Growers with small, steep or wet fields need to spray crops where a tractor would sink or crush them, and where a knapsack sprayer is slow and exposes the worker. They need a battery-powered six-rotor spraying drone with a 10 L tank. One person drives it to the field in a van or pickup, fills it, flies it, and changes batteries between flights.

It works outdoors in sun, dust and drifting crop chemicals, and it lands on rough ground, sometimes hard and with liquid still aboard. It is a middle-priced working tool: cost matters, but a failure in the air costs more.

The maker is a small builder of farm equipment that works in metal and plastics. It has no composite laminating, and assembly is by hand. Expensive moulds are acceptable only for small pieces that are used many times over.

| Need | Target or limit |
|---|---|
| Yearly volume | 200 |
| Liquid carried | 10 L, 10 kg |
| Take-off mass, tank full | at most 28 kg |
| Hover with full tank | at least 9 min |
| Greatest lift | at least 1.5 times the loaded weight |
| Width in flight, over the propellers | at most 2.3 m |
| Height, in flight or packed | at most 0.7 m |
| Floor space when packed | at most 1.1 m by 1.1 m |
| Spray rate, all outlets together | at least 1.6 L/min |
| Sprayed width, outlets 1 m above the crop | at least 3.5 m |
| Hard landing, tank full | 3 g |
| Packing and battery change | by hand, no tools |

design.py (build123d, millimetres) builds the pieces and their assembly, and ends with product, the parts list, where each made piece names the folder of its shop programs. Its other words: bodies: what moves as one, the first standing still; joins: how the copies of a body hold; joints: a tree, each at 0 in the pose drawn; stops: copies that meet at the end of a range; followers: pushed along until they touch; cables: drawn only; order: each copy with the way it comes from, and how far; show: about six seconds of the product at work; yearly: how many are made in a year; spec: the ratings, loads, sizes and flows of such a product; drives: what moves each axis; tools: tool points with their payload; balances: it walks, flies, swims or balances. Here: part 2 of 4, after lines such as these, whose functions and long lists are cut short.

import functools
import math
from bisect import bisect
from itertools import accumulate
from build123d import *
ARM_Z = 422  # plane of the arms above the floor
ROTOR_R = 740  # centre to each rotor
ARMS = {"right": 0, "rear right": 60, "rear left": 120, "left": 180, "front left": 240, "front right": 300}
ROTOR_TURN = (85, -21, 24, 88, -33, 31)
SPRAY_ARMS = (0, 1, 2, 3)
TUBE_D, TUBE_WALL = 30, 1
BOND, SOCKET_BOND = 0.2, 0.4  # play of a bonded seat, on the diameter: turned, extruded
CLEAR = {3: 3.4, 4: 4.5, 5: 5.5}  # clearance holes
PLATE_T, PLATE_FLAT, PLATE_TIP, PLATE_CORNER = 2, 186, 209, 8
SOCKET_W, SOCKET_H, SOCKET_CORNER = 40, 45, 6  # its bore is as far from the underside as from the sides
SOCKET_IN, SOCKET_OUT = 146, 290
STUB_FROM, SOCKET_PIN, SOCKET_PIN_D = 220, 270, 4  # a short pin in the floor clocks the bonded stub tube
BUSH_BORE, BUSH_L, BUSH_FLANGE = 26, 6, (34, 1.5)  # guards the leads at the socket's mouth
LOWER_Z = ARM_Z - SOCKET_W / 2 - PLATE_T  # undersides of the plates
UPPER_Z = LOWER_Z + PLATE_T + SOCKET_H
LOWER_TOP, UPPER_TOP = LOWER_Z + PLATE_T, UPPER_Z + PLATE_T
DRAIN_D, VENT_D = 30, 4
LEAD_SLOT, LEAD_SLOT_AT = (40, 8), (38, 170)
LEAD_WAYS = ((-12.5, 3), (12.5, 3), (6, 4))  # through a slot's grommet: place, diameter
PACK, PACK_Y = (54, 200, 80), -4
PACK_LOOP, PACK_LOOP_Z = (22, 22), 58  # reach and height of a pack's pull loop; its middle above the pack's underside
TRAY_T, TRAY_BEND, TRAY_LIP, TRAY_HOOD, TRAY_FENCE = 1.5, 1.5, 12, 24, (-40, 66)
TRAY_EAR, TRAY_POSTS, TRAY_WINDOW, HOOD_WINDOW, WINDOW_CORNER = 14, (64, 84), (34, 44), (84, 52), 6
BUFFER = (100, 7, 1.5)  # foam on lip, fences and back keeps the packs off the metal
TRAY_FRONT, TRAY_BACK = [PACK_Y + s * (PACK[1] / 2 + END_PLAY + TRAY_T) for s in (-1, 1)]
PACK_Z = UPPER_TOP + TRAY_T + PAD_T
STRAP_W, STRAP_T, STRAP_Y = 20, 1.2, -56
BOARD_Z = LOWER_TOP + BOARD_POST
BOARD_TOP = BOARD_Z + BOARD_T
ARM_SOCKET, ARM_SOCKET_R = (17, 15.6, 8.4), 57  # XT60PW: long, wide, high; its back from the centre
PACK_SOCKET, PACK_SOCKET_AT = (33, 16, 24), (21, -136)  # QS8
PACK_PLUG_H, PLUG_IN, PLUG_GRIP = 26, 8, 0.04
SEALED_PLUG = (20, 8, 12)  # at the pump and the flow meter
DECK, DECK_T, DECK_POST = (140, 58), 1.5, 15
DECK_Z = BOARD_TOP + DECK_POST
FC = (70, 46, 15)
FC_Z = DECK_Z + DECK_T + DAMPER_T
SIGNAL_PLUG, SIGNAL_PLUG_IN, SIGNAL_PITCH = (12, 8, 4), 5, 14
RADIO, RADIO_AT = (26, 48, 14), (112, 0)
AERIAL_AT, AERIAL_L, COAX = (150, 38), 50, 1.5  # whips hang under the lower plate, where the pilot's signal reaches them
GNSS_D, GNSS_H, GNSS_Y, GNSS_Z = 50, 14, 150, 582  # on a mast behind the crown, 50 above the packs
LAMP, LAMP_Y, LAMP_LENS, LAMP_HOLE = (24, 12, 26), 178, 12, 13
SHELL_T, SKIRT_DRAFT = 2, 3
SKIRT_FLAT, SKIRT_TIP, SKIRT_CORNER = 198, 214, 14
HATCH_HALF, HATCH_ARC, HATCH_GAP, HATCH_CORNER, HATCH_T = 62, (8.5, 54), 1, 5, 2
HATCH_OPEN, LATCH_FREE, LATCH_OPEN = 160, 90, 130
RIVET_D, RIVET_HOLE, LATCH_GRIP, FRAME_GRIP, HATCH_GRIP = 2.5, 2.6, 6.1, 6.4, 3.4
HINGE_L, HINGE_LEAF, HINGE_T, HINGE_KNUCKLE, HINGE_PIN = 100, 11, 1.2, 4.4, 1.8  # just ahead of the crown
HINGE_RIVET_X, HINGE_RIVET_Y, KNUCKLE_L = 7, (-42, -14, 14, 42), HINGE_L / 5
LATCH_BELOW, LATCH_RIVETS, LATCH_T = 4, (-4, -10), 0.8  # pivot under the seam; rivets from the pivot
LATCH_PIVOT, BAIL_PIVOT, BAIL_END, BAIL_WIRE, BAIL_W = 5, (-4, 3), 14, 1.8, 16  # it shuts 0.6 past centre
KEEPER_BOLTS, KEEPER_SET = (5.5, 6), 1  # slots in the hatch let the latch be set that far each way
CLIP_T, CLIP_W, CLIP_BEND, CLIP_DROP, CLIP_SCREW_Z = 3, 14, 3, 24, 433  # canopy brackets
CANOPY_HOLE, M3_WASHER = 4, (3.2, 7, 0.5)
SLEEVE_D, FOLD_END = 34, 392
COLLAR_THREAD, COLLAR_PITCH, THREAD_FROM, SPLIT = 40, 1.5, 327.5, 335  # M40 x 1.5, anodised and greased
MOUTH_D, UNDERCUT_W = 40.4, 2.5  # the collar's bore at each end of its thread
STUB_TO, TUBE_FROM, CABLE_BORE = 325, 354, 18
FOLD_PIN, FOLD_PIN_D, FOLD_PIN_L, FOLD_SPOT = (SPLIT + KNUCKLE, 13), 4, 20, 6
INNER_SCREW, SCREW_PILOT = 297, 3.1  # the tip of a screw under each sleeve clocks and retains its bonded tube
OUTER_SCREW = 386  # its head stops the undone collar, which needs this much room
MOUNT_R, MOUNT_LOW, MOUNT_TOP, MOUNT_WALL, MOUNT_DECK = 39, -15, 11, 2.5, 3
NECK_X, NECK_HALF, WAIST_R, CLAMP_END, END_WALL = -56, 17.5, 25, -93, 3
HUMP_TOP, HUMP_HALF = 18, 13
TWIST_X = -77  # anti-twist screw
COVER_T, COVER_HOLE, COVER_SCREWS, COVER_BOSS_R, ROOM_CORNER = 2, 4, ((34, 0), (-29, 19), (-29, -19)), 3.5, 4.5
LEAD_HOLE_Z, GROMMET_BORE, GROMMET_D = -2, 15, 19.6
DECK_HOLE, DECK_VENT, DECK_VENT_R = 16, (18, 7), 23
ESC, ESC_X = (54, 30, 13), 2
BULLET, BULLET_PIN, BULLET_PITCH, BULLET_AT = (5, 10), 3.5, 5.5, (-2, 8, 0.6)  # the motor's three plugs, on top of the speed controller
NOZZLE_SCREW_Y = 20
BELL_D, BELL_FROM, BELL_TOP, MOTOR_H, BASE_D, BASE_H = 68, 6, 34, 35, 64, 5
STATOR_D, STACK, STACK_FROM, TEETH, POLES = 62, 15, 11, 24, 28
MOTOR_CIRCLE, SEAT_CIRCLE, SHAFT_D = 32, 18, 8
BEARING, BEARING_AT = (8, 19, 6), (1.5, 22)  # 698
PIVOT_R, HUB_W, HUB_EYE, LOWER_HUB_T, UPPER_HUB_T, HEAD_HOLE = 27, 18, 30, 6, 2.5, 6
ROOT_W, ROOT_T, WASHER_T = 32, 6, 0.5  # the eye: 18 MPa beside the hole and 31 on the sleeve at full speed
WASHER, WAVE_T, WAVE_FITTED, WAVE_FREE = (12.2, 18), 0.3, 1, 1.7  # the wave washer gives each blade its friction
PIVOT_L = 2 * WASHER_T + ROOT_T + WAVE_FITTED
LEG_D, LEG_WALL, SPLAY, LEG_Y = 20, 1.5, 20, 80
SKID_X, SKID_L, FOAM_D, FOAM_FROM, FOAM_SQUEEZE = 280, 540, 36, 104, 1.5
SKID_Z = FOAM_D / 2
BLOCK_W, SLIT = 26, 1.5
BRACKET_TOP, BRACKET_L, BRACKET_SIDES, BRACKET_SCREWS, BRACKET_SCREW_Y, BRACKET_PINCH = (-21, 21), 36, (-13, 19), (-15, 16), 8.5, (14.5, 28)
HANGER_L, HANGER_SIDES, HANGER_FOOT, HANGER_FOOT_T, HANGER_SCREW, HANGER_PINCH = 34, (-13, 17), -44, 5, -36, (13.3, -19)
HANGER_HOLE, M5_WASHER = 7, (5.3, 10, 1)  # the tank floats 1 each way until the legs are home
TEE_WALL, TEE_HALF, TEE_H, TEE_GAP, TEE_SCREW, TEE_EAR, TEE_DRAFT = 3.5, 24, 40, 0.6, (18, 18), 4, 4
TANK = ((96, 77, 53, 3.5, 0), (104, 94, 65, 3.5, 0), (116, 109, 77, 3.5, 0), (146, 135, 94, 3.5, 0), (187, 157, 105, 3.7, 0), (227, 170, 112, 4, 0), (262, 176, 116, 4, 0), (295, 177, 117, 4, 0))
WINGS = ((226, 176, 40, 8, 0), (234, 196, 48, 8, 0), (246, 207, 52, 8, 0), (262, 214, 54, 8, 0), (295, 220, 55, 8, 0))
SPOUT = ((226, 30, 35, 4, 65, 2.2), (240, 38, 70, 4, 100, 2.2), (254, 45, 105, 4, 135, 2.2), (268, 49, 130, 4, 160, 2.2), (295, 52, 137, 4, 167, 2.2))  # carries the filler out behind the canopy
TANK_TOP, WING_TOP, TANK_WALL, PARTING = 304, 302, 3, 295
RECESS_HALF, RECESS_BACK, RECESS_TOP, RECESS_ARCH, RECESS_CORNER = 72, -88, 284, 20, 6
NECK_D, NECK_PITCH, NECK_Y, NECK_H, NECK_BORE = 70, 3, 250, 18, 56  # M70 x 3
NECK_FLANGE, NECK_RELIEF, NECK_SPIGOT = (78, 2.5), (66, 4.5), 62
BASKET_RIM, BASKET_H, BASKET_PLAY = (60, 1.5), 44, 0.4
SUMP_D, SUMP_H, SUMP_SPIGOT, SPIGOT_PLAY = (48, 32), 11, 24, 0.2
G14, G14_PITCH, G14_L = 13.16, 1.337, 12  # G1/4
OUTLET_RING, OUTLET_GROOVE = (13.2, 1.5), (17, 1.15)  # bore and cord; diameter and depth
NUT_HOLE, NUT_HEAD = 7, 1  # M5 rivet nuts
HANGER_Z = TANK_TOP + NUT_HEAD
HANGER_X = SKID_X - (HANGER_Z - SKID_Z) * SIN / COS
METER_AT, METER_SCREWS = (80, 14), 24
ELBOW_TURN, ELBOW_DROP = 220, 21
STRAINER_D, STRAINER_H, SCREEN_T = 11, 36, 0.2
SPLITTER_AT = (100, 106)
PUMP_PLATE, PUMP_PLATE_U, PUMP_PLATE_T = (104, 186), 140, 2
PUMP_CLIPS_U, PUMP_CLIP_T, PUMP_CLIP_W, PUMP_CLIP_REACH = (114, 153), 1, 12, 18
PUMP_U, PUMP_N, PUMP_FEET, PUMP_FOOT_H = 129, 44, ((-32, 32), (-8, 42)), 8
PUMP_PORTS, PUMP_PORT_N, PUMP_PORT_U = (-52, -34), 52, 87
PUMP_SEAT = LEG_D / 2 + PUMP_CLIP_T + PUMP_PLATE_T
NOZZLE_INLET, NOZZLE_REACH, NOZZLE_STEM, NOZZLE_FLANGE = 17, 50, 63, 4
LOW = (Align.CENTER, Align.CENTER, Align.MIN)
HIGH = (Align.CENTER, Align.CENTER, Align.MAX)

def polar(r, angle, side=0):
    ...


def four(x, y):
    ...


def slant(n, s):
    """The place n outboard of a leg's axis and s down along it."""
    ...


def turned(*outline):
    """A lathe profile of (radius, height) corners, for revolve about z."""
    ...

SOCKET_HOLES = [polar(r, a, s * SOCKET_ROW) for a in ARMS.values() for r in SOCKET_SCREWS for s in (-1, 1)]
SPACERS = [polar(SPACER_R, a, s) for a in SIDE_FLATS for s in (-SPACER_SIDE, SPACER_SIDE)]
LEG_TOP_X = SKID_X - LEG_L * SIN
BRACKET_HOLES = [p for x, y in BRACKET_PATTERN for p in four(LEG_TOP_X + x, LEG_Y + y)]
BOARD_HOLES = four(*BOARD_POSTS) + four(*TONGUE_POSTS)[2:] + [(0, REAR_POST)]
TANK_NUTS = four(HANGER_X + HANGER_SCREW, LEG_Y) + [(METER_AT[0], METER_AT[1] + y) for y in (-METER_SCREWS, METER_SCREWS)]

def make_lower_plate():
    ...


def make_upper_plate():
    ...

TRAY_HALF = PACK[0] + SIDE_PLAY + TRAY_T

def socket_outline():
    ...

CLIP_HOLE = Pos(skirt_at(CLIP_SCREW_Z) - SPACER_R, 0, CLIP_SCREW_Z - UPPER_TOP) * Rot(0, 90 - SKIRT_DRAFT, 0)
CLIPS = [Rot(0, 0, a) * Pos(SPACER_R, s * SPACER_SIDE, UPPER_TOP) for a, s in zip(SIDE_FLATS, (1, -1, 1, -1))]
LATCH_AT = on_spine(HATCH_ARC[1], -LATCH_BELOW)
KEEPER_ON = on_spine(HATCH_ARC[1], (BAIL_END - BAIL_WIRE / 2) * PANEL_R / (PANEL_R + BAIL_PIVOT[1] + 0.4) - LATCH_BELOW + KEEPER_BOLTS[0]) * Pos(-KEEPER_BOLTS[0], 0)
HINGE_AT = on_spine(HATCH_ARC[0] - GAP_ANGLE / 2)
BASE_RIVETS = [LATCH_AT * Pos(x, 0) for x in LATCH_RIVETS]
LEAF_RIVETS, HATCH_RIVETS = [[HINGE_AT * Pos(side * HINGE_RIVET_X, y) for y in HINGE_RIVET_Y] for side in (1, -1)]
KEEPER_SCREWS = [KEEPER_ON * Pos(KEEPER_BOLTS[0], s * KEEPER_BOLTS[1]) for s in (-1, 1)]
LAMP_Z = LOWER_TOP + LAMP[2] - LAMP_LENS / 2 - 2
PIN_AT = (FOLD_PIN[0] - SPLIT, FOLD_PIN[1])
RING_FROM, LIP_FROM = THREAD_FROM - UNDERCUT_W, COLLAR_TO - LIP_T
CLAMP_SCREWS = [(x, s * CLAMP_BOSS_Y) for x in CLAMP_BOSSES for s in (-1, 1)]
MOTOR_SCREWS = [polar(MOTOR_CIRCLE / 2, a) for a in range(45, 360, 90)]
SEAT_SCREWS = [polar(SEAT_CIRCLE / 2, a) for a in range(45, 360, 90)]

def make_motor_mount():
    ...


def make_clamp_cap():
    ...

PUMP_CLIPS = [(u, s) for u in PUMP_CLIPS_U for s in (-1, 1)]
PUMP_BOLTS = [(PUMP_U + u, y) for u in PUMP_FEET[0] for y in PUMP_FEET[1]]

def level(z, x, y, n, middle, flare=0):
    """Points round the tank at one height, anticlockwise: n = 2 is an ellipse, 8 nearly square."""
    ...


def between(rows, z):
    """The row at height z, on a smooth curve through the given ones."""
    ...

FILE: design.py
def bowl(rows, top, wall):
    """A smooth solid through rows, closed by a rounded shoulder at top, and made smaller by wall."""
    inward = lambda ring: [Vector(0, 0, 1).cross(b - a).normalized() for a, b in zip(ring[-1:] + ring, ring[1:] + ring[:1])]
    outline = lambda ring: Wire([Edge.make_spline(ring, periodic=True, parameters=list(range(len(ring) + 1)))])
    floor, side = rows[0][0] + wall, []
    for z in (floor + (PARTING - floor) * (k / 12) ** 1.25 for k in range(13)):
        ring, under = level(*between(rows, z)), level(*between(rows, max(z - wall, rows[0][0])))
        side.append([p + n * math.hypot(wall, (p - q).dot(n)) for p, q, n in zip(ring, under, inward(ring))])
    r = top - PARTING - wall
    shoulder = [[p + n * r * (1 - math.cos(t)) + (0, 0, r * math.sin(t) / math.sin(math.radians(80))) for p, n in zip(side[-1], inward(side[-1]))] for t in map(math.radians, range(0, 81, 20))]
    skins = [Solid.make_loft([outline(ring) for ring in part]).faces().filter_by(GeomType.PLANE, reverse=True)[0] for part in (side, shoulder)]
    return Solid(Shell([*skins, Face(outline(side[0])), Face(outline(shoulder[-1]))])).fix()


def recess(wall):
    with BuildPart() as scoop:
        with BuildSketch(Plane.YZ) as side:
            with Locations((RECESS_BACK + wall, RECESS_TOP + wall)):
                Rectangle(100, RECESS_TOP, align=(Align.MAX, Align.MAX))
            fillet(side.vertices().group_by(Axis.X)[-1].sort_by(Axis.Y)[-1], RECESS_ARCH + wall)
        extrude(amount=RECESS_HALF + wall, both=True)
        fillet([e for e in scoop.edges() if abs(e.center().X) > RECESS_HALF - 1 and e.center().Y > RECESS_BACK - 90 and e.center().Z > 10], RECESS_CORNER + wall)
    return scoop.part


@functools.cache
def tank_body(wall):
    with BuildPart() as body:
        add(bowl(TANK, TANK_TOP, wall))
        add(recess(wall), mode=Mode.SUBTRACT)
        fillet(body.edges(Select.NEW), RECESS_CORNER - wall)
        add(bowl(WINGS, WING_TOP, wall))
        add(bowl(SPOUT, WING_TOP, wall))
    return body.part


def make_tank():
    with BuildPart() as tank:
        add(tank_body(0))
        add(tank_body(TANK_WALL), mode=Mode.SUBTRACT)
        with Locations((0, NECK_Y, WING_TOP)):
            Hole(NECK_SPIGOT / 2, depth=2 * TANK_WALL)
        with Locations(*[(*p, TANK_TOP) for p in TANK_NUTS]):
            Hole(NUT_HOLE / 2, depth=2 * TANK_WALL)
        with Locations((0, 0, TANK[0][0])):
            Hole(SUMP_SPIGOT / 2, depth=2 * TANK_WALL)
    return tank.part


def make_filler_neck():
    """Spin-welded on the spout's top, which lies at z = 0; the basket's rim lies in its mouth."""
    (flange, t), (relief, w), spigot = NECK_FLANGE, NECK_RELIEF, NECK_SPIGOT - SPIGOT_PLAY
    outline = ((NECK_BORE, -TANK_WALL), (spigot, -TANK_WALL), (spigot, 0), (flange, 0), (flange, t), (relief, t), (relief, t + w), (NECK_D, t + w), (NECK_D, NECK_H - 1), (NECK_D - 2, NECK_H),
               (BASKET_RIM[0] + BASKET_PLAY, NECK_H), (BASKET_RIM[0] + BASKET_PLAY, NECK_H - BASKET_RIM[1]), (NECK_BORE, NECK_H - BASKET_RIM[1]))
    with BuildPart() as neck:
        revolve(turned(*[(d / 2, z) for d, z in outline]), Axis.Z)
    return neck.part


def make_sump():
    """Spin-welded under the tank's floor, which lies at z = 0."""
    with BuildPart() as sump:
        revolve(turned((G14 / 2, -SUMP_H), (SUMP_D[1] / 2, -SUMP_H), (SUMP_D[0] / 2, -1), (SUMP_D[0] / 2, 0), ((SUMP_SPIGOT - SPIGOT_PLAY) / 2, 0), ((SUMP_SPIGOT - SPIGOT_PLAY) / 2, TANK_WALL), (G14 / 2, TANK_WALL)), Axis.Z)
    return sump.part


# ---------------------------------------------------------------- bought: fasteners

HEX_KEY = {"button": {3: 2, 4: 2.5, 5: 3}, "cap": {3: 2.5, 4: 3}}
BUTTON, CAP_HEAD, NUT = {3: (5.7, 1.65), 4: (7.6, 2.2), 5: (9.5, 2.75)}, {3: 5.5, 4: 7}, {3: (5.5, 2.4, 4), 4: (7, 3.2, 5)}


def key_socket(across, top, depth):
    with BuildSketch(Plane.XY.offset(top)) as socket:
        RegularPolygon(across / 2, 6, major_radius=False)
    return socket.sketch, -depth


def make_button_screw(d, length):
    """ISO 7380."""
    head, high = BUTTON[d]
    with BuildPart() as screw:
        revolve(turned((0, -length), (d / 2 - 0.35, -length), (d / 2, 0.35 - length), (d / 2, 0), (head / 2, 0), (head / 2, 0.2 * high), (0.4 * head, 0.65 * high), (0.24 * head, high), (0, high)), Axis.Z)
        extrude(*key_socket(HEX_KEY["button"][d], high, 0.65 * high), mode=Mode.SUBTRACT)
    return screw.part


def make_cap_screw(d, length):
    """ISO 4762."""
    r = CAP_HEAD[d] / 2
    with BuildPart() as screw:
        revolve(turned((0, -length), (d / 2 - 0.35, -length), (d / 2, 0.35 - length), (d / 2, 0), (r, 0), (r, d - 0.3), (r - 0.3, d), (0, d)), Axis.Z)
        extrude(*key_socket(HEX_KEY["cap"][d], d, 0.55 * d), mode=Mode.SUBTRACT)
    return screw.part


def make_lock_nut(d):
    """ISO 10511."""
    across, metal, high = NUT[d]
    with BuildPart() as nut:
        extrude(*key_socket(across, 0, -metal))
        Cylinder(0.46 * across, high, align=LOW)
        Hole(d / 2)
    return nut.part


def make_standoff(d, length):
    with BuildPart() as standoff:
        extrude(*key_socket(NUT[d][0], 0, -length))
        Hole(d / 2)
    return standoff.part


def make_ring(bore, outside, high):
    """Washers, spacers and bearing rings."""
    with BuildPart() as ring:
        Cylinder(outside / 2, high, align=LOW)
        Hole(bore / 2)
    return ring.part


def make_rivet(grip):
    r = RIVET_D / 2
    with BuildPart() as rivet:
        revolve(turned((0, 1.5), (1.3, 1.1), (2.2, 0), (r, 0), (r, -grip), (2.2, -grip), (1.3, -grip - 1.1), (0, -grip - 1.5)), Axis.Z)
    return rivet.part


def make_rivet_nut():
    """M5, flat head, closed end. Its knurl, its seal and the collar that setting folds up under the wall are left out"""
    with BuildPart() as nut:
        revolve(turned((2.8, NUT_HEAD), (5, NUT_HEAD), (5, 0), (NUT_HOLE / 2, 0), (NUT_HOLE / 2, -14), (0, -14), (0, -13), (2.5, -13), (2.5, -3), (2.8, -3)), Axis.Z)
    return nut.part


def make_fold_pin():
    with BuildPart() as pin:
        Cylinder(FOLD_PIN_D / 2, FOLD_PIN_L, align=LOW)
        chamfer(pin.edges().filter_by(GeomType.CIRCLE), 0.4)
    return pin.part


def make_socket_pin():
    """Slotted; it ends flush with the stub tube's bore."""
    with BuildPart() as pin:
        Cylinder(SOCKET_PIN_D / 2, (SOCKET_W - TUBE_D) / 2 + TUBE_WALL, align=LOW)
        Hole(1.2)
        Box(SOCKET_PIN_D, 0.5, SOCKET_W, align=(Align.MIN, Align.CENTER, Align.CENTER), mode=Mode.SUBTRACT)
    return pin.part


def make_o_ring(seat, cord):
    """Stretched over its seat."""
    with BuildPart() as ring:
        Torus((seat + cord) / 2, cord / 2)
    return ring.part


def make_wave_washer():
    """At its free height, about the middle of its room."""
    r, bow = WASHER[1] / 2, (WAVE_FREE - WAVE_T) / 2
    with BuildPart() as washer:
        with BuildSketch(Plane.XZ):
            with BuildLine():
                arcs = [ThreePointArc((-r - 0.1, t - bow), (0, t + bow), (r + 0.1, t - bow)) for t in (-WAVE_T / 2, WAVE_T / 2)]
                for end in (0, 1):
                    Line(arcs[0] @ end, arcs[1] @ end)
            make_face()
        extrude(amount=r + 1, both=True)
        Cylinder(r, 2 * WAVE_FREE, mode=Mode.INTERSECT)
        Hole(WASHER[0] / 2)
    return washer.part


def make_skid_plug():
    bore = LEG_D / 2 - LEG_WALL + 0.3  # its ribs are squeezed into the tube
    ribs = [p for z in (-2, -5, -8) for p in ((bore - 0.8, z), (bore, z), (bore, z - 1.5))]
    with BuildPart() as plug:
        revolve(turned((0, 3), (LEG_D / 2 - 1, 3), (LEG_D / 2, 2), (LEG_D / 2, 0), (bore - 0.8, 0), *ribs, (bore - 1, -11), (bore - 2, -11), (bore - 2, 0), (0, 0)), Axis.Z)
    return plug.part


def make_socket_bush():
    r, (flange, t) = (TUBE_D + SOCKET_BOND) / 2 + 0.2, BUSH_FLANGE  # squeezed into the bore
    with BuildPart() as bush:
        revolve(turned((BUSH_BORE / 2 + 1, t), (flange / 2, t), (flange / 2, 0), (r, 0), (r, 1 - BUSH_L), (r - 1, -BUSH_L), (BUSH_BORE / 2, -BUSH_L), (BUSH_BORE / 2, t - 1)), Axis.Z)
    return bush.part


GROMMET_SLIT = 0.2


def make_lead_grommet():
    """Split: it goes round the leads after their plugs have passed the hole."""
    r, flange, bore = CABLE_BORE / 2, GROMMET_D / 2, GROMMET_BORE / 2
    with BuildPart() as grommet:
        revolve(turned((bore, -1), (flange, -1), (flange, 0), (r, 0), (r, END_WALL), (flange, END_WALL), (flange, END_WALL + 1), (bore, END_WALL + 1)), Axis.Z)
        Box(GROMMET_D, GROMMET_SLIT, GROMMET_D, align=(Align.MIN, Align.CENTER, Align.CENTER), mode=Mode.SUBTRACT)
    return grommet.part


def make_slot_grommet():
    """Grips each lead that passes the lower plate; the leads are laid in through slits."""
    with BuildPart() as grommet:
        for z, high, lip in ((-1, 1, 3), (0, PLATE_T, 0), (PLATE_T, 1, 3)):
            with BuildSketch(Plane.XY.offset(z)):
                SlotOverall(LEAD_SLOT[0] + lip, LEAD_SLOT[1] + lip)
            extrude(amount=high)
        for x, d in LEAD_WAYS:
            with Locations((x, 0)):
                Hole(d / 2)
                Box(GROMMET_SLIT, LEAD_SLOT[1], 4 * PLATE_T, align=(Align.CENTER, Align.MIN, Align.CENTER), mode=Mode.SUBTRACT)
    return grommet.part


def make_pump_clip():
    """P-clip round a leg along x; its tongue lies against the pump plate."""
    r = LEG_D / 2 + PUMP_CLIP_T
    with BuildPart() as clip:
        with BuildSketch(Plane.YZ):
            Circle(r)
            with Locations((0, r)):
                Rectangle(PUMP_CLIP_REACH + 6, 2 * PUMP_CLIP_T, align=(Align.MIN, Align.MAX))
            Circle(LEG_D / 2, mode=Mode.SUBTRACT)
        extrude(amount=PUMP_CLIP_W / 2, both=True)
        with Locations((0, PUMP_CLIP_REACH)):
            Hole(CLEAR[4] / 2)
    return clip.part


HOSE_D, MAIN_HOSE_D, TIE_R, ELBOW_REACH = 6, 8, 250, 21


def make_hose_tie():
    with BuildSketch() as bundle:
        add(socket_outline())
        with Locations((0, -(SOCKET_W + HOSE_D) / 2 - 0.2)):
            Circle(HOSE_D / 2 + 0.2)
        Polygon((-SOCKET_W / 2 + SOCKET_CORNER - 1.5, -SOCKET_W / 2 + 0.2), (-1.4, -SOCKET_W / 2 - HOSE_D - 0.1), (1.4, -SOCKET_W / 2 - HOSE_D - 0.1), (SOCKET_W / 2 - SOCKET_CORNER + 1.5, -SOCKET_W / 2 + 0.2), align=None)
    with BuildPart() as tie:
        with BuildSketch(Plane.YZ):
            add(bundle.sketch)
            offset(amount=1)
            with Locations((-SOCKET_W / 2 - 2.5, -SOCKET_W / 4)):
                Rectangle(4, 5)
            add(bundle.sketch, mode=Mode.SUBTRACT)
        extrude(amount=1.8, both=True)
    return tie.part


# ---------------------------------------------------------------- bought: drives

BEARING_TUBE, INNER_RING = 26, 11.5


def make_motor_base():
    top = BEARING_AT[1] + BEARING[2]
    with BuildPart() as base:
        revolve(turned((BEARING[1] / 2, 0), (BASE_D / 2, 0), (BASE_D / 2 + 1, BASE_H), (BEARING_TUBE / 2, BASE_H), (BEARING_TUBE / 2, top), (BEARING[1] / 2, top), (BEARING[1] / 2, BEARING_AT[1]),
                       (BEARING[1] / 2 - 1, BEARING_AT[1]), (BEARING[1] / 2 - 1, BEARING_AT[0] + BEARING[2]), (BEARING[1] / 2, BEARING_AT[0] + BEARING[2])), Axis.Z)
        with Locations(*[(*p, 0) for p in MOTOR_SCREWS]):
            Cylinder(4 / 2, BASE_H, align=LOW, mode=Mode.SUBTRACT)
        with BuildSketch():
            with Locations(*[Location(polar(DECK_VENT_R, a), a + 90) for a in (0, 90, 270)]):  # air ways; the leads enter at the fourth place
                SlotOverall(*DECK_VENT)
        extrude(amount=BASE_H, mode=Mode.SUBTRACT)
    return base.part


def make_motor_stator():
    with BuildPart() as stator:
        with BuildSketch(Plane.XY.offset(STACK_FROM)):
            Circle(STATOR_D / 2)
            Circle(BEARING_TUBE / 2, mode=Mode.SUBTRACT)
            with PolarLocations(STATOR_D / 2, TEETH, 180 / TEETH):
                Rectangle(24, 1.2, mode=Mode.SUBTRACT)
        extrude(amount=STACK)
        with BuildSketch(Plane.XY.offset(STACK_FROM - 2)):  # the coils' ends
            with PolarLocations(STATOR_D / 2 - 6.5, TEETH):
                Rectangle(9, 3.8)
        extrude(amount=STACK + 4)
    return stator.part


def make_motor_bell():
    wall, crown, hub = BELL_D / 2 - 1.2, BELL_TOP - 2.5, BEARING_AT[1] + BEARING[2]
    with BuildPart() as bell:
        revolve(turned((0, 0), (SHAFT_D / 2, 0), (SHAFT_D / 2, BEARING_AT[0] - 0.9), (3.5, BEARING_AT[0] - 0.9), (3.5, BEARING_AT[0]), (SHAFT_D / 2, BEARING_AT[0]), (SHAFT_D / 2, hub), (INNER_RING / 2, hub),
                       (INNER_RING / 2, hub + 0.5), (BEARING_TUBE / 2 - 0.5, hub + 0.5), (BEARING_TUBE / 2 - 0.5, crown), (wall, crown), (wall, BELL_FROM), (BELL_D / 2, BELL_FROM), (BELL_D / 2, BELL_TOP - 1),
                       (BELL_D / 2 - 2, BELL_TOP), (HUB_EYE / 2, BELL_TOP), (HUB_EYE / 2, MOTOR_H), (SHAFT_D / 2, MOTOR_H), (SHAFT_D / 2, MOTOR_H + 3.5), (SHAFT_D / 2 - 0.5, MOTOR_H + 4), (0, MOTOR_H + 4)), Axis.Z)
        with BuildSketch(Plane.XY.offset(crown)):
            with PolarLocations(23, 8, 22.5):
                SlotOverall(13, 8)
        extrude(amount=3, mode=Mode.SUBTRACT)
        with Locations(*[(*p, MOTOR_H) for p in SEAT_SCREWS]):
            Cylinder(3 / 2, 5.7, align=HIGH, mode=Mode.SUBTRACT)
    return bell.part


def make_motor_magnets():
    with BuildPart() as magnets:
        with BuildSketch(Plane.XY.offset(STACK_FROM)):
            Circle(BELL_D / 2 - 1.2)
            Circle(STATOR_D / 2 + 0.3, mode=Mode.SUBTRACT)
            with PolarLocations(STATOR_D / 2 + 0.3, POLES):
                Rectangle(2.2, 1.2, mode=Mode.SUBTRACT)
        extrude(amount=STACK)
    return magnets.part


BULLETS = [Location((BULLET_AT[0], BULLET_AT[1] + k * BULLET_PITCH, BULLET_AT[2]), (0, 90, 0)) for k in (-1, 0, 1)]


def make_phase_plug():
    """Along z; z = 0 is the socket's mouth."""
    with BuildPart() as plug:
        Cylinder(BULLET[0] / 2, BULLET[1], align=LOW)
        Cylinder((BULLET_PIN + PLUG_GRIP) / 2, PLUG_IN, align=HIGH)
    return plug.part


def make_speed_controller():
    """Potted, on an aluminium base with cooling ribs along its sides and the motor's sockets on top."""
    sockets = [Pos(-ESC_X, 0, -MOUNT_LOW) * at for at in BULLETS]
    with BuildPart() as esc:
        Box(*ESC, align=LOW)
        fillet(esc.edges().filter_by(Axis.Z), 2)
        with Locations(*[(0, s * ESC[1] / 2, z) for s in (-1, 1) for z in (3, 6.5, 10)]):
            Box(ESC[0] - 8, 4, 1.6, mode=Mode.SUBTRACT)
        with Locations(sockets[1]):
            Box(BULLET_PITCH, 3 * BULLET_PITCH, BULLET[1], align=HIGH)
        with Locations(*sockets):
            Cylinder(BULLET_PIN / 2, PLUG_IN, align=HIGH, mode=Mode.SUBTRACT)
    return esc.part


PUMP_SOCKET = Location(Plane((14.5, 71, 0), x_dir=(0, 0, 1), z_dir=(0, 1, 0)))
METER_SOCKET = Location(Plane((0, 17, 16), x_dir=(1, 0, 0), z_dir=(0, 1, 0)))


def sealed_socket(mouth):
    """Gives the unit that is being built a socket for a sealed plug."""
    with Locations(mouth):
        Box(*SEALED_PLUG[:2], PLUG_IN + 1, align=HIGH)
    extrude(keyed(SEALED_PLUG[0] - 2, SEALED_PLUG[1] - 2, Plane(mouth)), -PLUG_IN, mode=Mode.SUBTRACT)


def make_pump_body():
    """Origin on the motor's axis, which runs along y; x runs up the legs."""
    base = PUMP_SEAT + PUMP_FOOT_H - PUMP_N
    with BuildPart() as pump:
        with Locations((0, -43, 1)):  # head
            Box(74, 38, 42)
        fillet(pump.edges().filter_by(Axis.Y), 3)
        with Locations((-17, -43, 22)):  # pressure switch
            Box(36, 28, 5, align=LOW)
        with Locations(Location((0, -24, 0), (-90, 0, 0))):  # motor
            Cylinder(21, 86, align=LOW)
            Cylinder(10, 91, align=LOW)
        sealed_socket(PUMP_SOCKET)
        with BuildSketch(Plane.XY.offset(base)):
            with Locations((0, sum(PUMP_FEET[1]) / 2)):
                RectangleRounded(80, 66, 8)
        extrude(amount=3)
        with Locations(*[(u - PUMP_U, y, base) for u, y in PUMP_BOLTS]):
            Cylinder(6, PUMP_FOOT_H, align=HIGH)  # rubber feet
            Hole(CLEAR[4] / 2, depth=PUMP_FOOT_H)
        with Locations(*[Location((PUMP_PORT_U - PUMP_U, y, PUMP_PORT_N - PUMP_N), (0, 90, 0)) for y in PUMP_PORTS]):
            Cylinder(7, 6, align=LOW)
            Cylinder(MAIN_HOSE_D / 2, 14, align=LOW, mode=Mode.SUBTRACT)
        with Locations(*[Location((x, -62, z), (90, 0, 0)) for x in (-29, 0, 29) for z in (-13, 15)]):  # head screws
            Cylinder(3, 2, align=LOW)
        with Locations(Location((0, -50, 0), (-90, 0, 0))):  # room for the rotor and its eccentric
            Cylinder(3.03, 118, align=LOW, mode=Mode.SUBTRACT)
        with Locations(Location((0, 18, 0), (90, 0, 0))):
            Cylinder(16, 62, mode=Mode.SUBTRACT)
        with Locations(Location((0, -39, 0), (90, 0, 0))):
            Cylinder(11, 12, mode=Mode.SUBTRACT)
    return pump.part


def make_pump_rotor():
    with BuildPart() as rotor:
        with Locations(Location((0, -49.9, 0), (-90, 0, 0))):
            Cylinder(3, 116, align=LOW)
        with Locations(Location((0, 18, 0), (90, 0, 0))):
            Cylinder(15.5, 50)
            Cylinder(5, 61.9)
        with Locations(Location((0, -39, 1.5), (90, 0, 0))):
            Cylinder(8, 10)
    return rotor.part


# ---------------------------------------------------------------- bought: liquid path

def make_hose_collar():
    """The release collar of a push-in port."""
    return make_ring(HOSE_D, HOSE_D + 4, 3)


def make_outlet_elbow():
    """G1/4 push-in elbow with a strainer that stands in the sump; the hose leaves along x."""
    with BuildPart() as elbow:
        extrude(*key_socket(16, 0, 6))
        Cylinder(9.5, 2.5, align=HIGH)
        Cylinder(OUTLET_GROOVE[0] / 2, OUTLET_GROOVE[1], align=HIGH, mode=Mode.SUBTRACT)
        with Locations((0, 0, G14_L)):
            Cylinder(G14 / 2, G14_L + OUTLET_GROOVE[1], align=HIGH)
        Cylinder(STRAINER_D / 2, STRAINER_H, align=LOW)
        Cylinder(6, ELBOW_DROP + 6, align=HIGH)
        with Locations(Location((-4, 0, -ELBOW_DROP), (0, 90, 0))):
            Cylinder(7, 22, align=LOW)
            Cylinder(6, ELBOW_REACH + 4, align=LOW)
        with Locations(Location((0, 0, -ELBOW_DROP), (0, 90, 0))):
            Cylinder(MAIN_HOSE_D / 2, ELBOW_REACH, align=LOW, mode=Mode.SUBTRACT)
        with Locations((0, 0, -ELBOW_DROP - 2)):
            Cylinder(3.5, ELBOW_DROP + STRAINER_H, align=LOW, mode=Mode.SUBTRACT)
        with Locations((0, 0, 24)), PolarLocations(0, 3, 0, 180):
            Box(14, 2, 18, mode=Mode.SUBTRACT)
    return elbow.part


def make_outlet_screen():
    """Wire cloth over the strainer's windows; its 0.15 openings are an eighth of a tip's orifice. The weave is left out"""
    return make_ring(STRAINER_D, STRAINER_D + 2 * SCREEN_T, STRAINER_H - G14_L)


def make_filler_basket():
    """z = 0 is the neck's rim. The 50 mesh cloth in its windows is left out"""
    (rim, t), r = BASKET_RIM, NECK_BORE / 2 - 1
    with BuildPart() as basket:
        revolve(turned((r - t, 0), (rim / 2, 0), (rim / 2, -t), (r, -t), (r - 3, -BASKET_H), (0, -BASKET_H), (0, t - BASKET_H), (r - 3 - t, t - BASKET_H)), Axis.Z)
        with Locations((0, 0, t - BASKET_H)), PolarLocations(r, 6):
            Box(r / 2, 18, BASKET_H - NECK_H - 2 * t, align=LOW, mode=Mode.SUBTRACT)
    return basket.part


METER_INLET, METER_OUTLETS = (-20, 0, 12), ((-6, 15, 28), (6, 15, 28))


def make_flow_meter():
    """Turbine meter with a two-way outlet on top."""
    with BuildPart() as meter:
        with BuildSketch():
            SlotCenterToCenter(2 * METER_SCREWS, 16, rotation=90)
        extrude(amount=HANGER_FOOT_T)
        with BuildSketch():
            RectangleRounded(22, 30, 4)
        extrude(amount=26)
        sealed_socket(METER_SOCKET)
        with Locations(*[Location(p, (90, 0, 0)) for p in METER_OUTLETS]):
            Cylinder(5.5, 26, align=LOW)
            Cylinder(HOSE_D / 2, 20, align=LOW, mode=Mode.SUBTRACT)
        with Locations(Location(METER_INLET, (0, 90, 0))):
            Cylinder(7, 10, align=LOW)
            Cylinder(MAIN_HOSE_D / 2, 20, align=LOW, mode=Mode.SUBTRACT)
        with Locations((0, 0, 7)):
            Cylinder(8, 18.5, align=LOW, mode=Mode.SUBTRACT)
        with Locations((0, METER_SCREWS), (0, -METER_SCREWS)):
            Hole(CLEAR[5] / 2)
    return meter.part


SPLITTER_RUN, SPLITTER_REACH = (0, 11, -6), 17


def make_hose_tee():
    """Push-in tee with a screw lug; z = 0 is the plate it hangs under."""
    with BuildPart() as tee:
        with Locations((0, 2, 0)):
            Box(9, 13, 6, align=HIGH)
        for r, mode in ((5.5, Mode.ADD), (HOSE_D / 2, Mode.SUBTRACT)):
            with Locations(SPLITTER_RUN):
                Cylinder(r, 2 * SPLITTER_REACH, rotation=(0, 90, 0), mode=mode)
                Cylinder(r - 0.1 * (mode == Mode.ADD), SPLITTER_REACH, rotation=(-90, 0, 0), align=LOW, mode=mode)
        Hole(CLEAR[3] / 2)
    return tee.part


def make_nozzle_body():
    """Hangs under the mount's cover; the inlet and the anti-drip valve point inboard, along -x."""
    with BuildPart() as body:
        with BuildSketch():
            SlotCenterToCenter(2 * NOZZLE_SCREW_Y, 11, rotation=90)
            Circle(13)
        extrude(amount=-NOZZLE_FLANGE)
        Cylinder(9, NOZZLE_INLET + 8, align=HIGH)
        Cylinder(7.5, NOZZLE_STEM + 8, align=HIGH)
        with Locations(Location((17, 0, -NOZZLE_INLET), (0, -90, 0))):
            Cylinder(6, 30, align=LOW)
            Cylinder(4.8, NOZZLE_REACH + 8, align=LOW)
        with Locations(Location((0, 0, -NOZZLE_INLET - 14), (0, -125, 0))):
            Cylinder(7, 30, align=LOW)
            with Locations((0, 0, 26)):
                Cylinder(12.5, 18, align=LOW)
                Cylinder(9, 23, align=LOW)
                with PolarLocations(12.5, 8):
                    Box(2, 2.5, 16, align=LOW)
        with Locations(Location((2, 0, -NOZZLE_INLET), (0, -90, 0))):
            Cylinder(2, NOZZLE_REACH, align=LOW, mode=Mode.SUBTRACT)
        with Locations((0, 0, 3 - NOZZLE_INLET)):
            Cylinder(3, NOZZLE_STEM, align=HIGH, mode=Mode.SUBTRACT)
        with Locations((0, NOZZLE_SCREW_Y), (0, -NOZZLE_SCREW_Y)):
            Hole(CLEAR[3] / 2)
    return body.part


def make_nozzle_cap():
    """Cap with two wings; it clamps a flat-fan tip, whose slot and fan are set along x, across the line of flight."""
    with BuildPart() as cap:
        revolve(turned((7.5, 0), (9.5, 0), (11, -2), (11, -15), (8.5, -17), (8, -22), (4.5, -27), (0.6, -27), (0.6, -22), (3, -20), (3, -8), (7.5, -8)), Axis.Z)
        with Locations((0, 0, -10)), PolarLocations(11.5, 2):
            Box(4, 3, 11)
        with Locations((0, 0, -27)):
            Box(12, 1.2, 4, mode=Mode.SUBTRACT)
    return cap.part


CAP_GASKET, GASKET_FREE = 1.6, 2  # squeezed, and as sold


def make_tank_cap():
    """Vented screw cap; z = 0 is the neck's rim."""
    r, skirt = NECK_D / 2, NECK_H - 3
    with BuildPart() as cap:
        revolve(turned((0.8, CAP_GASKET), (r, CAP_GASKET), (r, -skirt), (r + 3, -skirt), (r + 3, 2.5), (r + 1.5, 4), (7, 4), (6, 6), (0.8, 6)), Axis.Z)
        with Locations((0, 0, -skirt)), PolarLocations(r + 3, 12):
            Cylinder(2, skirt + 1, align=LOW)
    return cap.part


# ---------------------------------------------------------------- bought: electrics

def make_case(length, width, height, corner=3):
    with BuildPart() as case:
        Box(length, width, height, align=LOW)
        fillet(case.edges().filter_by(Axis.Z), corner)
        chamfer(case.edges().group_by(Axis.Z)[-1], 1)
    return case.part


def make_battery():
    with BuildPart() as pack:
        Box(*PACK, align=LOW)
        fillet(pack.edges(), 4)
    return pack.part


def make_battery_loop():
    """The pull loop on a pack's front; y = 0 is that face."""
    with BuildPart() as loop:
        with BuildSketch(Plane.YZ):
            RectangleRounded(2 * PACK_LOOP[0], PACK_LOOP[1], 8)
            offset(amount=-STRAP_T, mode=Mode.SUBTRACT)
            split(bisect_by=Plane.YZ, keep=Keep.BOTTOM)
            Rectangle(STRAP_T, PACK_LOOP[1], align=(Align.MAX, Align.CENTER))
        extrude(amount=STRAP_W / 2, both=True)
    return loop.part


def make_battery_strap():
    high = PACK_Z + PACK[2] - UPPER_TOP
    with BuildSketch() as load:
        Rectangle(2 * PACK[0], high, align=(Align.CENTER, Align.MIN))
        fillet(load.vertices().group_by(Axis.Y)[-1], 4)
    with BuildPart() as strap:
        with BuildSketch(Plane.XZ):
            add(load.sketch)
            offset(amount=STRAP_T)
            with Locations((0, high + STRAP_T)):  # the end laps over
                Rectangle(PACK[0], 2 * STRAP_T)
            add(load.sketch, mode=Mode.SUBTRACT)
        extrude(amount=STRAP_W / 2, both=True)
    return strap.part


def keyed(width, height, plane):
    """The section of an XT plug: two corners are cut, so that it goes in one way only."""
    with BuildSketch(plane) as section:
        Rectangle(width, height)
        chamfer(section.vertices().group_by(Axis.X)[-1], height / 3.5)
    return section.sketch


def make_socket(width, height, length):
    """Along z, its mouth at the top."""
    with BuildPart() as socket:
        Box(width, height, length, align=LOW)
        extrude(keyed(width - 2, height - 2, Plane.XY.offset(length)), -PLUG_IN, mode=Mode.SUBTRACT)
    return socket.part


def make_plug(width, height, grip):
    """Along z; z = 0 is the socket's mouth."""
    with BuildPart() as plug:
        extrude(keyed(width, height - 0.4, Plane.XY), grip)
        extrude(keyed(width - 2 + PLUG_GRIP, height - 2 + PLUG_GRIP, Plane.XY), -PLUG_IN)
    return plug.part


FC_PORTS = {**{name: Location((s * FC[0] / 2, y * SIGNAL_PITCH, FC[2] / 2), 90 - 90 * s) for name, s, y in zip(ARMS, (1, 1, -1, -1, -1, 1), (0, 1, 1, 0, -1, -1))},
            **{name: Location((x * SIGNAL_PITCH, s * FC[1] / 2, FC[2] / 2), 90 * s)
               for name, s, x in (("lamp", 1, -1), ("satellite", 1, 0), ("meter", 1, 1), ("receiver", -1, -1), ("board", -1, 0), ("telemetry", -1, 1))}}


def make_signal_plug(grip=PLUG_GRIP):
    with BuildPart() as plug:
        extrude(keyed(SIGNAL_PLUG[1] + grip, SIGNAL_PLUG[2] + grip, Plane.YZ.offset(-SIGNAL_PLUG_IN)), SIGNAL_PLUG[0])
    return plug.part


def make_flight_controller():
    with BuildPart() as controller:
        add(make_case(*FC))
        with Locations(*FC_PORTS.values()):
            add(make_signal_plug(0), mode=Mode.SUBTRACT)
    return controller.part


def make_satellite_receiver():
    with BuildPart() as receiver:
        Cylinder(GNSS_D / 2, GNSS_H, align=LOW)
        fillet(receiver.edges().group_by(Axis.Z)[-1], 7)
    return receiver.part


def make_aerial():
    """A rubber whip, pushed through a vent hole from above; z = 0 is the plate's top."""
    r = VENT_D / 2 + 0.1
    with BuildPart() as aerial:
        revolve(turned((0, 3), (3.5, 3), (3.5, 0), (r, 0), (r, -6), (1.2, -10), (1, -AERIAL_L), (0, -AERIAL_L)), Axis.Z)
    return aerial.part


def make_status_lamp():
    with BuildPart() as lamp:
        add(make_case(*LAMP, 2))
        with Locations(Location((0, LAMP[1] / 2, LAMP_Z - LOWER_TOP), (-90, 0, 0))):
            Cylinder(LAMP_LENS / 2, SKIRT_FLAT - SHELL_T - 3 - LAMP_Y - LAMP[1] / 2, align=LOW)
    return lamp.part


# ---------------------------------------------------------------- bought: hinge and latch; x runs up the spine

def hinge_leaf(side, knuckles, length):
    """side 1 is the fixed leaf; knuckles are places along the pin."""
    gap = HINGE_KNUCKLE / 2 + 0.2
    with BuildPart() as leaf:
        with Locations((side * (HINGE_LEAF + gap) / 2, 0)):
            Box(HINGE_LEAF - gap, HINGE_L, HINGE_T, align=LOW)
        with Locations(*[(0, k * KNUCKLE_L, HINGE_KNUCKLE / 2) for k in knuckles]):
            Cylinder(HINGE_KNUCKLE / 2, length, rotation=(90, 0, 0))
        with Locations(*[(side * 1.6, k * KNUCKLE_L) for k in knuckles]):
            Box(2.8, length, HINGE_T, align=LOW)
        with Locations(*[(side * HINGE_RIVET_X, y) for y in HINGE_RIVET_Y]):
            Hole(RIVET_HOLE / 2)
    return leaf.part

def make_hinge_fixed_leaf():
    with BuildPart() as leaf:
        add(hinge_leaf(1, (-2, 0, 2), KNUCKLE_L))
        with Locations((0, 0, HINGE_KNUCKLE / 2)):
            Cylinder(HINGE_PIN / 2, HINGE_L, rotation=(90, 0, 0))
    return leaf.part


def make_hinge_moving_leaf():
    with BuildPart() as leaf:
        add(hinge_leaf(-1, (-1, 1), KNUCKLE_L - 0.2))
        with Locations(*[Location((0, s * KNUCKLE_L, HINGE_KNUCKLE / 2), (0, -HATCH_OPEN, 0)) for s in (-1, 1)]):  # the heels that stop it
            Box(5, KNUCKLE_L - 2, HINGE_KNUCKLE - 2 * HINGE_T, align=(Align.MIN, Align.CENTER, Align.CENTER))
            Cylinder(HINGE_PIN / 2 + 0.05, KNUCKLE_L, rotation=(90, 0, 0), mode=Mode.SUBTRACT)
    return leaf.part


LEVER_W, LEVER_R, LEVER_TAIL = 10.4, 3.8, -22


def make_latch_base():
    wide, ear = LEVER_W - 2 * LATCH_T - 0.3, LEVER_R - LATCH_T - 0.3
    with BuildPart() as base:
        with BuildSketch(Plane.XZ):
            with Locations((0, LATCH_PIVOT)):
                Circle(ear)
            Rectangle(2 * ear, LATCH_PIVOT, align=(Align.CENTER, Align.MIN))
            Rectangle(3 - LATCH_RIVETS[1], LATCH_T, align=(Align.MAX, Align.MIN))
        extrude(amount=wide / 2, both=True)
        with Locations((0, 0, LATCH_T)):
            Box(3 * ear, wide - 2 * LATCH_T, 20, align=LOW, mode=Mode.SUBTRACT)
        with Locations(*[(x, 0) for x in LATCH_RIVETS]):
            Hole(RIVET_HOLE / 2)
        with Locations((0, 0, LATCH_PIVOT)):
            Cylinder(1, LEVER_W + 1, rotation=(90, 0, 0))
    return base.part


def make_latch_lever():
    top = LATCH_PIVOT + LEVER_R
    with BuildPart() as lever:
        with BuildSketch(Plane.XZ):
            with Locations((0, LATCH_PIVOT)):
                Circle(LEVER_R)
            Polygon((0, top), (LEVER_TAIL, top), (LEVER_TAIL, top - 2), (BAIL_PIVOT[0] - 1.5, BAIL_PIVOT[1] - 1.8), (0, LATCH_PIVOT - LEVER_R), align=None)
        extrude(amount=LEVER_W / 2, both=True)
        with Locations((0, 0, top - LATCH_T)):
            Box(-3 * LEVER_TAIL, LEVER_W - 2 * LATCH_T, 20, align=HIGH, mode=Mode.SUBTRACT)
        with Locations((0, 0, top)):
            Box(20, LEVER_W - 2 * LATCH_T, 4, align=(Align.MIN, Align.CENTER, Align.CENTER), mode=Mode.SUBTRACT)
        with Locations(Location((0, 0, LATCH_PIVOT), (90, 0, 0))):
            Hole(1.05)
        with Locations(Location((BAIL_PIVOT[0], 0, BAIL_PIVOT[1]), (90, 0, 0))):
            Hole(BAIL_WIRE / 2 + 0.05)
    return lever.part


def make_latch_bail():
    (x, z), y, tip = BAIL_PIVOT, BAIL_W / 2, LEVER_W / 2 - LATCH_T
    with BuildPart() as bail:
        with BuildLine():
            path = FilletPolyline((x, -tip, z), (x, -y, z), (BAIL_END, -y, z), (BAIL_END, y, z), (x, y, z), (x, tip, z), radius=1.6)
        with BuildSketch(Plane((x, -tip, z), z_dir=(0, -1, 0))):
            Circle(BAIL_WIRE / 2)
        sweep(path=path)
    return bail.part


def make_latch_keeper():
    with BuildPart() as keeper:
        with BuildSketch():
            with Locations((KEEPER_BOLTS[0] - 1, 0)):
                RectangleRounded(9, 2 * KEEPER_BOLTS[1] + 7, 1.5)
        extrude(amount=LATCH_T)
        with BuildSketch(Plane.XZ):
            Polygon((-LATCH_T, 0), (1, 0), (1, LATCH_T), (0, LATCH_T), (0, 5), (1.2, 5.6), (0.9, 6.3), (-LATCH_T, 5.5), align=None)
        extrude(amount=3.5, both=True)
        with Locations(*four(*KEEPER_BOLTS)[::3]):
            Hole(3.2 / 2)
    return keeper.part


# ---------------------------------------------------------------- where each copy stands

DOWN = Rot(180, 0, 0)
ARM = [Pos(0, 0, ARM_Z) * Rot(0, 0, a) for a in ARMS.values()]
FOLD = [at * Pos(SPLIT, 0, 0) for at in ARM]
MOUNT = [at * Pos(ROTOR_R, 0, 0) for at in ARM]
MOTOR = [at * Pos(0, 0, MOUNT_TOP) for at in MOUNT]
ROTOR = [Pos(*polar(ROTOR_R, a), ARM_Z + MOUNT_TOP) * Rot(0, 0, turn) for a, turn in zip(ARMS.values(), ROTOR_TURN)]
HAND = [1 - 2 * (k % 2) for k in range(len(ARMS))]  # 1 turns anticlockwise
COVER_Z = MOUNT_LOW - COVER_T
NOZZLE = [MOUNT[k] * Pos(0, 0, COVER_Z) for k in SPRAY_ARMS]
SIDE = [Rot(0, 0, 0), Rot(0, 0, 180)]  # right, left
LEGS = [side * Pos(SKID_X, s * LEG_Y, SKID_Z) * Rot(0, -SPLAY, 0) for side in SIDE for s in (-1, 1)]
BRACKETS = [side * Pos(LEG_TOP_X, s * LEG_Y, LOWER_Z) for side in SIDE for s in (-1, 1)]
HANGERS = [side * Pos(HANGER_X, s * LEG_Y, HANGER_Z) for side in SIDE for s in (-1, 1)]
TEES = [at * Location(Plane((0, 0, 0), x_dir=(0, s, 0), z_dir=(s, 0, 0))) for at in LEGS for s in (1, -1)]
SKID_ENDS = [side * Pos(SKID_X, 0, SKID_Z) * Rot(0, 0, a) for side in SIDE for a in (-90, 90)]
PUMP_SIDE = Pos(-SKID_X, 0, SKID_Z) * Rot(0, SPLAY - 90, 0)
PUMP = PUMP_SIDE * Pos(PUMP_U, 0, PUMP_N)
ELBOW = Pos(0, 0, TANK[0][0] - SUMP_H) * Rot(0, 0, ELBOW_TURN)
METER = Pos(*METER_AT, HANGER_Z)
SPLITTERS = [Pos(*p, LOWER_Z) for p in four(*SPLITTER_AT)[:2]]
ARM_SOCKETS = [Rot(0, 0, a) * Pos(ARM_SOCKET_R, 0, BOARD_TOP + ARM_SOCKET[2] / 2) * Location(Plane.YZ) for a in ARMS.values()]
PACK_SOCKETS = [Pos(s * PACK_SOCKET_AT[0], PACK_SOCKET_AT[1], BOARD_TOP) for s in (1, -1)]
NECK = Pos(0, NECK_Y, WING_TOP + NECK_H)
PACKS = [Pos(s * PACK[0] / 2, PACK_Y, PACK_Z) for s in (1, -1)]
PIVOTS = [Rot(0, 0, a) * Pos(PIVOT_R, 0, MOTOR_H + LOWER_HUB_T) for a in (0, 180)]
TEE_FACE = TEE_GAP / 2 + TEE_EAR


def at_z(points, z, turn=Location()):
    return [Pos(*p, z) * turn for p in points]


def each(frames, *places):
    return [frame * place for frame in frames for place in places]


def pinch(where):
    return Location((slant(*where)[0], BLOCK_W / 2, slant(*where)[1]), (-90, 0, 0))


def port(point, way):
    return Location(Plane(point, z_dir=way))


TEE_PORTS = [port(Vector(SPLITTER_RUN) + Vector(way) * SPLITTER_REACH, way) for way in ((1, 0, 0), (-1, 0, 0), (0, 1, 0))]
place = {
    "Lower plate": [Pos(0, 0, LOWER_Z)],
    "Upper plate": [Pos(0, 0, UPPER_Z)],
    "Slot grommet": at_z(four(*LEAD_SLOT_AT)[:2], LOWER_Z),
    "Hub spacer": at_z(SPACERS, LOWER_TOP),
    "Spacer screw, thread lock": at_z(SPACERS, LOWER_Z, DOWN) + [Pos(*p, UPPER_TOP + CLIP_T * any((at.position - Vector(*p, UPPER_TOP)).length < 1 for at in CLIPS)) for p in SPACERS],
    "Root socket": each(ARM, Pos(SOCKET_IN, 0)),
    "Socket bush": each(ARM, port((SOCKET_IN, 0, 0), (-1, 0, 0))),
    "Stub tube": each(ARM, Pos(STUB_FROM, 0)),
    "Socket pin": each(ARM, Pos(SOCKET_PIN, 0, -SOCKET_W / 2)),
    "Socket screw, thread lock": at_z(SOCKET_HOLES, LOWER_Z, DOWN) + at_z(SOCKET_HOLES, UPPER_TOP),
    "Distribution board": [Pos(0, 0, BOARD_Z)],
    "Board spacer": at_z(BOARD_HOLES, LOWER_TOP),
    "Board screw, thread lock": at_z(BOARD_HOLES, LOWER_Z, DOWN),
    "Board nut": at_z(BOARD_HOLES[4:], BOARD_TOP),
    "Arm socket": ARM_SOCKETS,
    "Arm plug": each(ARM_SOCKETS, Pos(0, 0, ARM_SOCKET[0])),
    "Battery socket": PACK_SOCKETS,
    "Battery plug": each(PACK_SOCKETS, Pos(0, 0, PACK_SOCKET[2])),
    "Deck standoff": at_z(BOARD_HOLES[:4], BOARD_TOP),
    "Deck": [Pos(0, 0, DECK_Z)],
    "Deck screw, thread lock": at_z(BOARD_HOLES[:4], DECK_Z + DECK_T),
    "Damping pad": [Pos(0, 0, DECK_Z + DECK_T)],
    "Flight controller": [Pos(0, 0, FC_Z)],
    "Signal plug": each([Pos(0, 0, FC_Z)], *FC_PORTS.values()),
    "Status lamp": [Pos(0, LAMP_Y, LOWER_TOP)],
    "Radio receiver": [Pos(-RADIO_AT[0], RADIO_AT[1], UPPER_TOP)],
    "Telemetry radio": [Pos(*RADIO_AT, UPPER_TOP)],
    "Aerial": at_z([p for p in four(*AERIAL_AT) if max(p) > 0], LOWER_TOP),
    "Receiver mast": [Pos(0, GNSS_Y, GNSS_Z)],
    "Satellite receiver": [Pos(0, GNSS_Y, GNSS_Z)],
    "Battery tray": [Pos(0, 0, UPPER_TOP)],
    "Tray screw": at_z(four(*TRAY_POSTS), UPPER_TOP + TRAY_T),
    "Tray nut": at_z(four(*TRAY_POSTS), UPPER_Z, DOWN),
    "Battery pad": [Pos(0, PACK_Y, UPPER_TOP + TRAY_T)],
    "Battery buffer": [Pos(x, y, UPPER_TOP + TRAY_LIP - BUFFER[1] / 2) * Rot(0, 0, a) * Rot(90, 0, 0)
                       for x, y, a in ((0, TRAY_BACK - TRAY_T, 0), (0, TRAY_FRONT + TRAY_T, 180), *[(s * (TRAY_HALF - TRAY_T), sum(TRAY_FENCE) / 2, -90 * s) for s in (-1, 1)])],
    "Battery": PACKS,
    "Battery loop": each(PACKS, Pos(0, -PACK[1] / 2, PACK_LOOP_Z)),
    "Battery strap": [Pos(0, STRAP_Y, UPPER_TOP)],
    "Canopy bracket": CLIPS,
    "Canopy": [Location()],
    "Canopy washer": each(CLIPS, CLIP_HOLE * Pos(0, 0, SHELL_T)),
    "Canopy screw, nylon patch": each(CLIPS, CLIP_HOLE * Pos(0, 0, SHELL_T + M3_WASHER[2])),
    "Hatch frame": [Location()],
    "Hatch seal": [Location()],
    "Hatch": [Location()],
    "Hinge fixed leaf": [HINGE_AT],
    "Hinge moving leaf": [HINGE_AT],
    "Latch base": [LATCH_AT],
    "Latch lever": [LATCH_AT],
    "Latch bail": [LATCH_AT],
    "Latch keeper": [KEEPER_ON],
    "Latch rivet": each(BASE_RIVETS, Pos(0, 0, LATCH_T)),
    "Frame rivet": each(LEAF_RIVETS, Pos(0, 0, HINGE_T)),
    "Hatch rivet": each(HATCH_RIVETS, Pos(0, 0, HINGE_T)),
    "Keeper screw": each(KEEPER_SCREWS, Pos(0, 0, LATCH_T)),
    "Keeper washer": each(KEEPER_SCREWS, Pos(0, 0, -HATCH_T) * DOWN),
    "Keeper nut": each(KEEPER_SCREWS, Pos(0, 0, -HATCH_T - M3_WASHER[2]) * DOWN),
    "Fold inner": FOLD,
    "Fold outer": FOLD,
    "Fold pin": each(FOLD, Pos(*PIN_AT, -FOLD_PIN_L / 2)),
    "Collar O-ring": each(FOLD, Pos(RING_FROM + UNDERCUT_W / 2 - SPLIT, 0) * Rot(0, 90, 0)),
    "Lock collar": FOLD,
    "Arm tube": each(ARM, Pos(TUBE_FROM, 0)),
    "Sleeve screw, thread lock": each(ARM, *[Pos(r, 0, -SLEEVE_D / 2) * DOWN for r in (INNER_SCREW, OUTER_SCREW)]),
    "Motor mount": MOUNT[:4],
    "Front motor mount": MOUNT[4:],
    "Clamp cap": MOUNT[:4],
    "Front clamp cap": MOUNT[4:],
    "Clamp screw, thread lock": each(MOUNT, *at_z(CLAMP_SCREWS, -MOUNT_TOP, DOWN)),
    "Anti-twist screw, thread lock": each(MOUNT, Pos(TWIST_X, 0, -HUMP_TOP) * DOWN),
    "Lead grommet": each(MOUNT, port((NECK_X, 0, LEAD_HOLE_Z), (1, 0, 0))),
    "Mount cover": each(MOUNT, Pos(0, 0, COVER_Z)),
    "Cover screw, thread lock": each(MOUNT, *at_z(COVER_SCREWS, COVER_Z, DOWN)),
    "Speed controller": each(MOUNT, Pos(ESC_X, 0, MOUNT_LOW)),
    "Phase plug": each(MOUNT, *BULLETS),
    "Motor base": MOTOR,
    "Motor stator": MOTOR,
    "Motor bearing outer ring": each(MOTOR, *[Pos(0, 0, z) for z in BEARING_AT]),
    "Motor bearing inner ring": each(ROTOR, *[Pos(0, 0, z) for z in BEARING_AT]),
    "Motor bell": ROTOR,
    "Motor magnets": ROTOR,
    "Motor circlip": each(ROTOR, Pos(0, 0, BEARING_AT[0] - 0.9)),
    "Motor screw, thread lock": each(MOUNT, *at_z(MOTOR_SCREWS, MOUNT_TOP - MOUNT_DECK, DOWN)),
    "Lower hub plate": each(ROTOR, Pos(0, 0, MOTOR_H)),
    "Hub screw, thread lock": each(ROTOR, *at_z(SEAT_SCREWS, MOTOR_H + LOWER_HUB_T)),
    "Pivot sleeve": each(ROTOR, *PIVOTS),
    "Blade washer": each(each(ROTOR, *PIVOTS), Location(), Pos(0, 0, WASHER_T + ROOT_T)),
    "Propeller blade CCW": each(each(ROTOR[::2], *PIVOTS), Pos(0, 0, WASHER_T + ROOT_T / 2)),
    "Propeller blade CW": each(each(ROTOR[1::2], *PIVOTS), Pos(0, 0, WASHER_T + ROOT_T / 2)),
    "Upper hub plate": each(ROTOR, Pos(0, 0, MOTOR_H + LOWER_HUB_T + PIVOT_L)),
    "Wave washer": each(each(ROTOR, *PIVOTS), Pos(0, 0, PIVOT_L - WAVE_FITTED / 2)),
    "Blade pivot screw, thread lock": each(each(ROTOR, *PIVOTS), Pos(0, 0, PIVOT_L + UPPER_HUB_T)),
    "Nozzle body": NOZZLE,
    "Nozzle cap": [at * Pos(0, 0, -NOZZLE_STEM) * Rot(0, 0, -angle) for at, angle in zip(NOZZLE, ARMS.values())],
    "Nozzle inlet": each(NOZZLE, port((9 - NOZZLE_REACH, 0, -NOZZLE_INLET), (-1, 0, 0))),
    "Nozzle collar": each(NOZZLE, port((-NOZZLE_REACH, 0, -NOZZLE_INLET), (-1, 0, 0))),
    "Nozzle screw": each(NOZZLE, *[Pos(0, s * NOZZLE_SCREW_Y, -NOZZLE_FLANGE) * DOWN for s in (-1, 1)]),
    "Nozzle nut": each(NOZZLE, *[Pos(0, s * NOZZLE_SCREW_Y, COVER_T) for s in (-1, 1)]),
    "Hose tie": each([ARM[k] for k in SPRAY_ARMS], Pos(TIE_R, 0)),
    "Leg bracket": BRACKETS,
    "Leg pillar": each(BRACKETS, Pos(0, 0, PLATE_T)),
    "Bracket screw, thread lock": at_z(BRACKET_HOLES, UPPER_TOP),
    "Bracket pinch screw, thread lock": each(BRACKETS, pinch(BRACKET_PINCH)),
    "Leg": LEGS,
    "Skid": SKID_ENDS[::2],
    "Skid tee half": TEES,
    "Tee screw": each(TEES[::2], *at_z(four(*TEE_SCREW)[:2], TEE_FACE)),
    "Tee nut": each(TEES[::2], *at_z(four(*TEE_SCREW)[:2], -TEE_FACE, DOWN)),
    "Skid sleeve": each(SKID_ENDS, Pos(FOAM_FROM, 0)),
    "Skid plug": each(SKID_ENDS, port((SKID_L / 2, 0, 0), (1, 0, 0))),
    "Tank": [Location()],
    "Filler neck": [Pos(0, NECK_Y, WING_TOP)],
    "Filler basket": [NECK],
    "Sump": [Pos(0, 0, TANK[0][0])],
    "Outlet elbow": [ELBOW],
    "Outlet screen": [ELBOW * Pos(0, 0, G14_L)],
    "Outlet collar": [ELBOW * port((ELBOW_REACH, 0, -ELBOW_DROP), (1, 0, 0))],
    "Outlet seal": [ELBOW * Pos(0, 0, -OUTLET_GROOVE[1] / 2)],
    "Tank cap": [NECK],
    "Cap gasket": [NECK * Pos(0, 0, (CAP_GASKET - GASKET_FREE) / 2)],
    "Rivet nut": at_z(TANK_NUTS, TANK_TOP),
    "Tank washer": at_z(TANK_NUTS, HANGER_Z + HANGER_FOOT_T),
    "Tank screw, thread lock": at_z(TANK_NUTS, HANGER_Z + HANGER_FOOT_T + M5_WASHER[2]),
    "Tank hanger": HANGERS,
    "Hanger pinch screw, thread lock": each(HANGERS, pinch(HANGER_PINCH)),
    "Flow meter": [METER],
    "Meter collar": each([METER], *[port(p, (0, 1, 0)) for p in METER_OUTLETS]),
    "Hose tee": SPLITTERS,
    "Tee collar": each(SPLITTERS, *TEE_PORTS),
    "Hose tee screw": each(SPLITTERS, Pos(0, 0, -6) * DOWN),
    "Hose tee nut": each(SPLITTERS, Pos(0, 0, PLATE_T)),
    "Pump clip": [PUMP_SIDE * Pos(u, s * LEG_Y) * Rot(0, 0, 90 + 90 * s) for u, s in PUMP_CLIPS],
    "Pump plate": [PUMP_SIDE * Pos(0, 0, PUMP_SEAT - PUMP_PLATE_T)],
    "Clip screw": [PUMP_SIDE * Pos(u, s * (LEG_Y - PUMP_CLIP_REACH), PUMP_SEAT) for u, s in PUMP_CLIPS],
    "Clip nut": [PUMP_SIDE * Pos(u, s * (LEG_Y - PUMP_CLIP_REACH), LEG_D / 2 - PUMP_CLIP_T) * DOWN for u, s in PUMP_CLIPS],
    "Pump body": [PUMP],
    "Pump rotor": [PUMP],
    "Sealed plug": [PUMP * PUMP_SOCKET, METER * METER_SOCKET],
    "Pump screw": each([PUMP_SIDE], *at_z(PUMP_BOLTS, PUMP_SEAT + PUMP_FOOT_H + 3)),
    "Pump nut": each([PUMP_SIDE], *at_z(PUMP_BOLTS, PUMP_SEAT - PUMP_PLATE_T, DOWN)),
}


def put(name, shape):
    return [at * shape for at in place[name]]


if __name__ == "__main__":
    mount, clamp_cap, m3_nut, m4_nut, hose_collar = make_motor_mount(), make_clamp_cap(), make_lock_nut(3), make_lock_nut(4), make_hose_collar()
    assembly = Compound(children=[
        *put("Lower plate", make_lower_plate()),  # Lower plate
        *put("Upper plate", make_upper_plate()),  # Upper plate
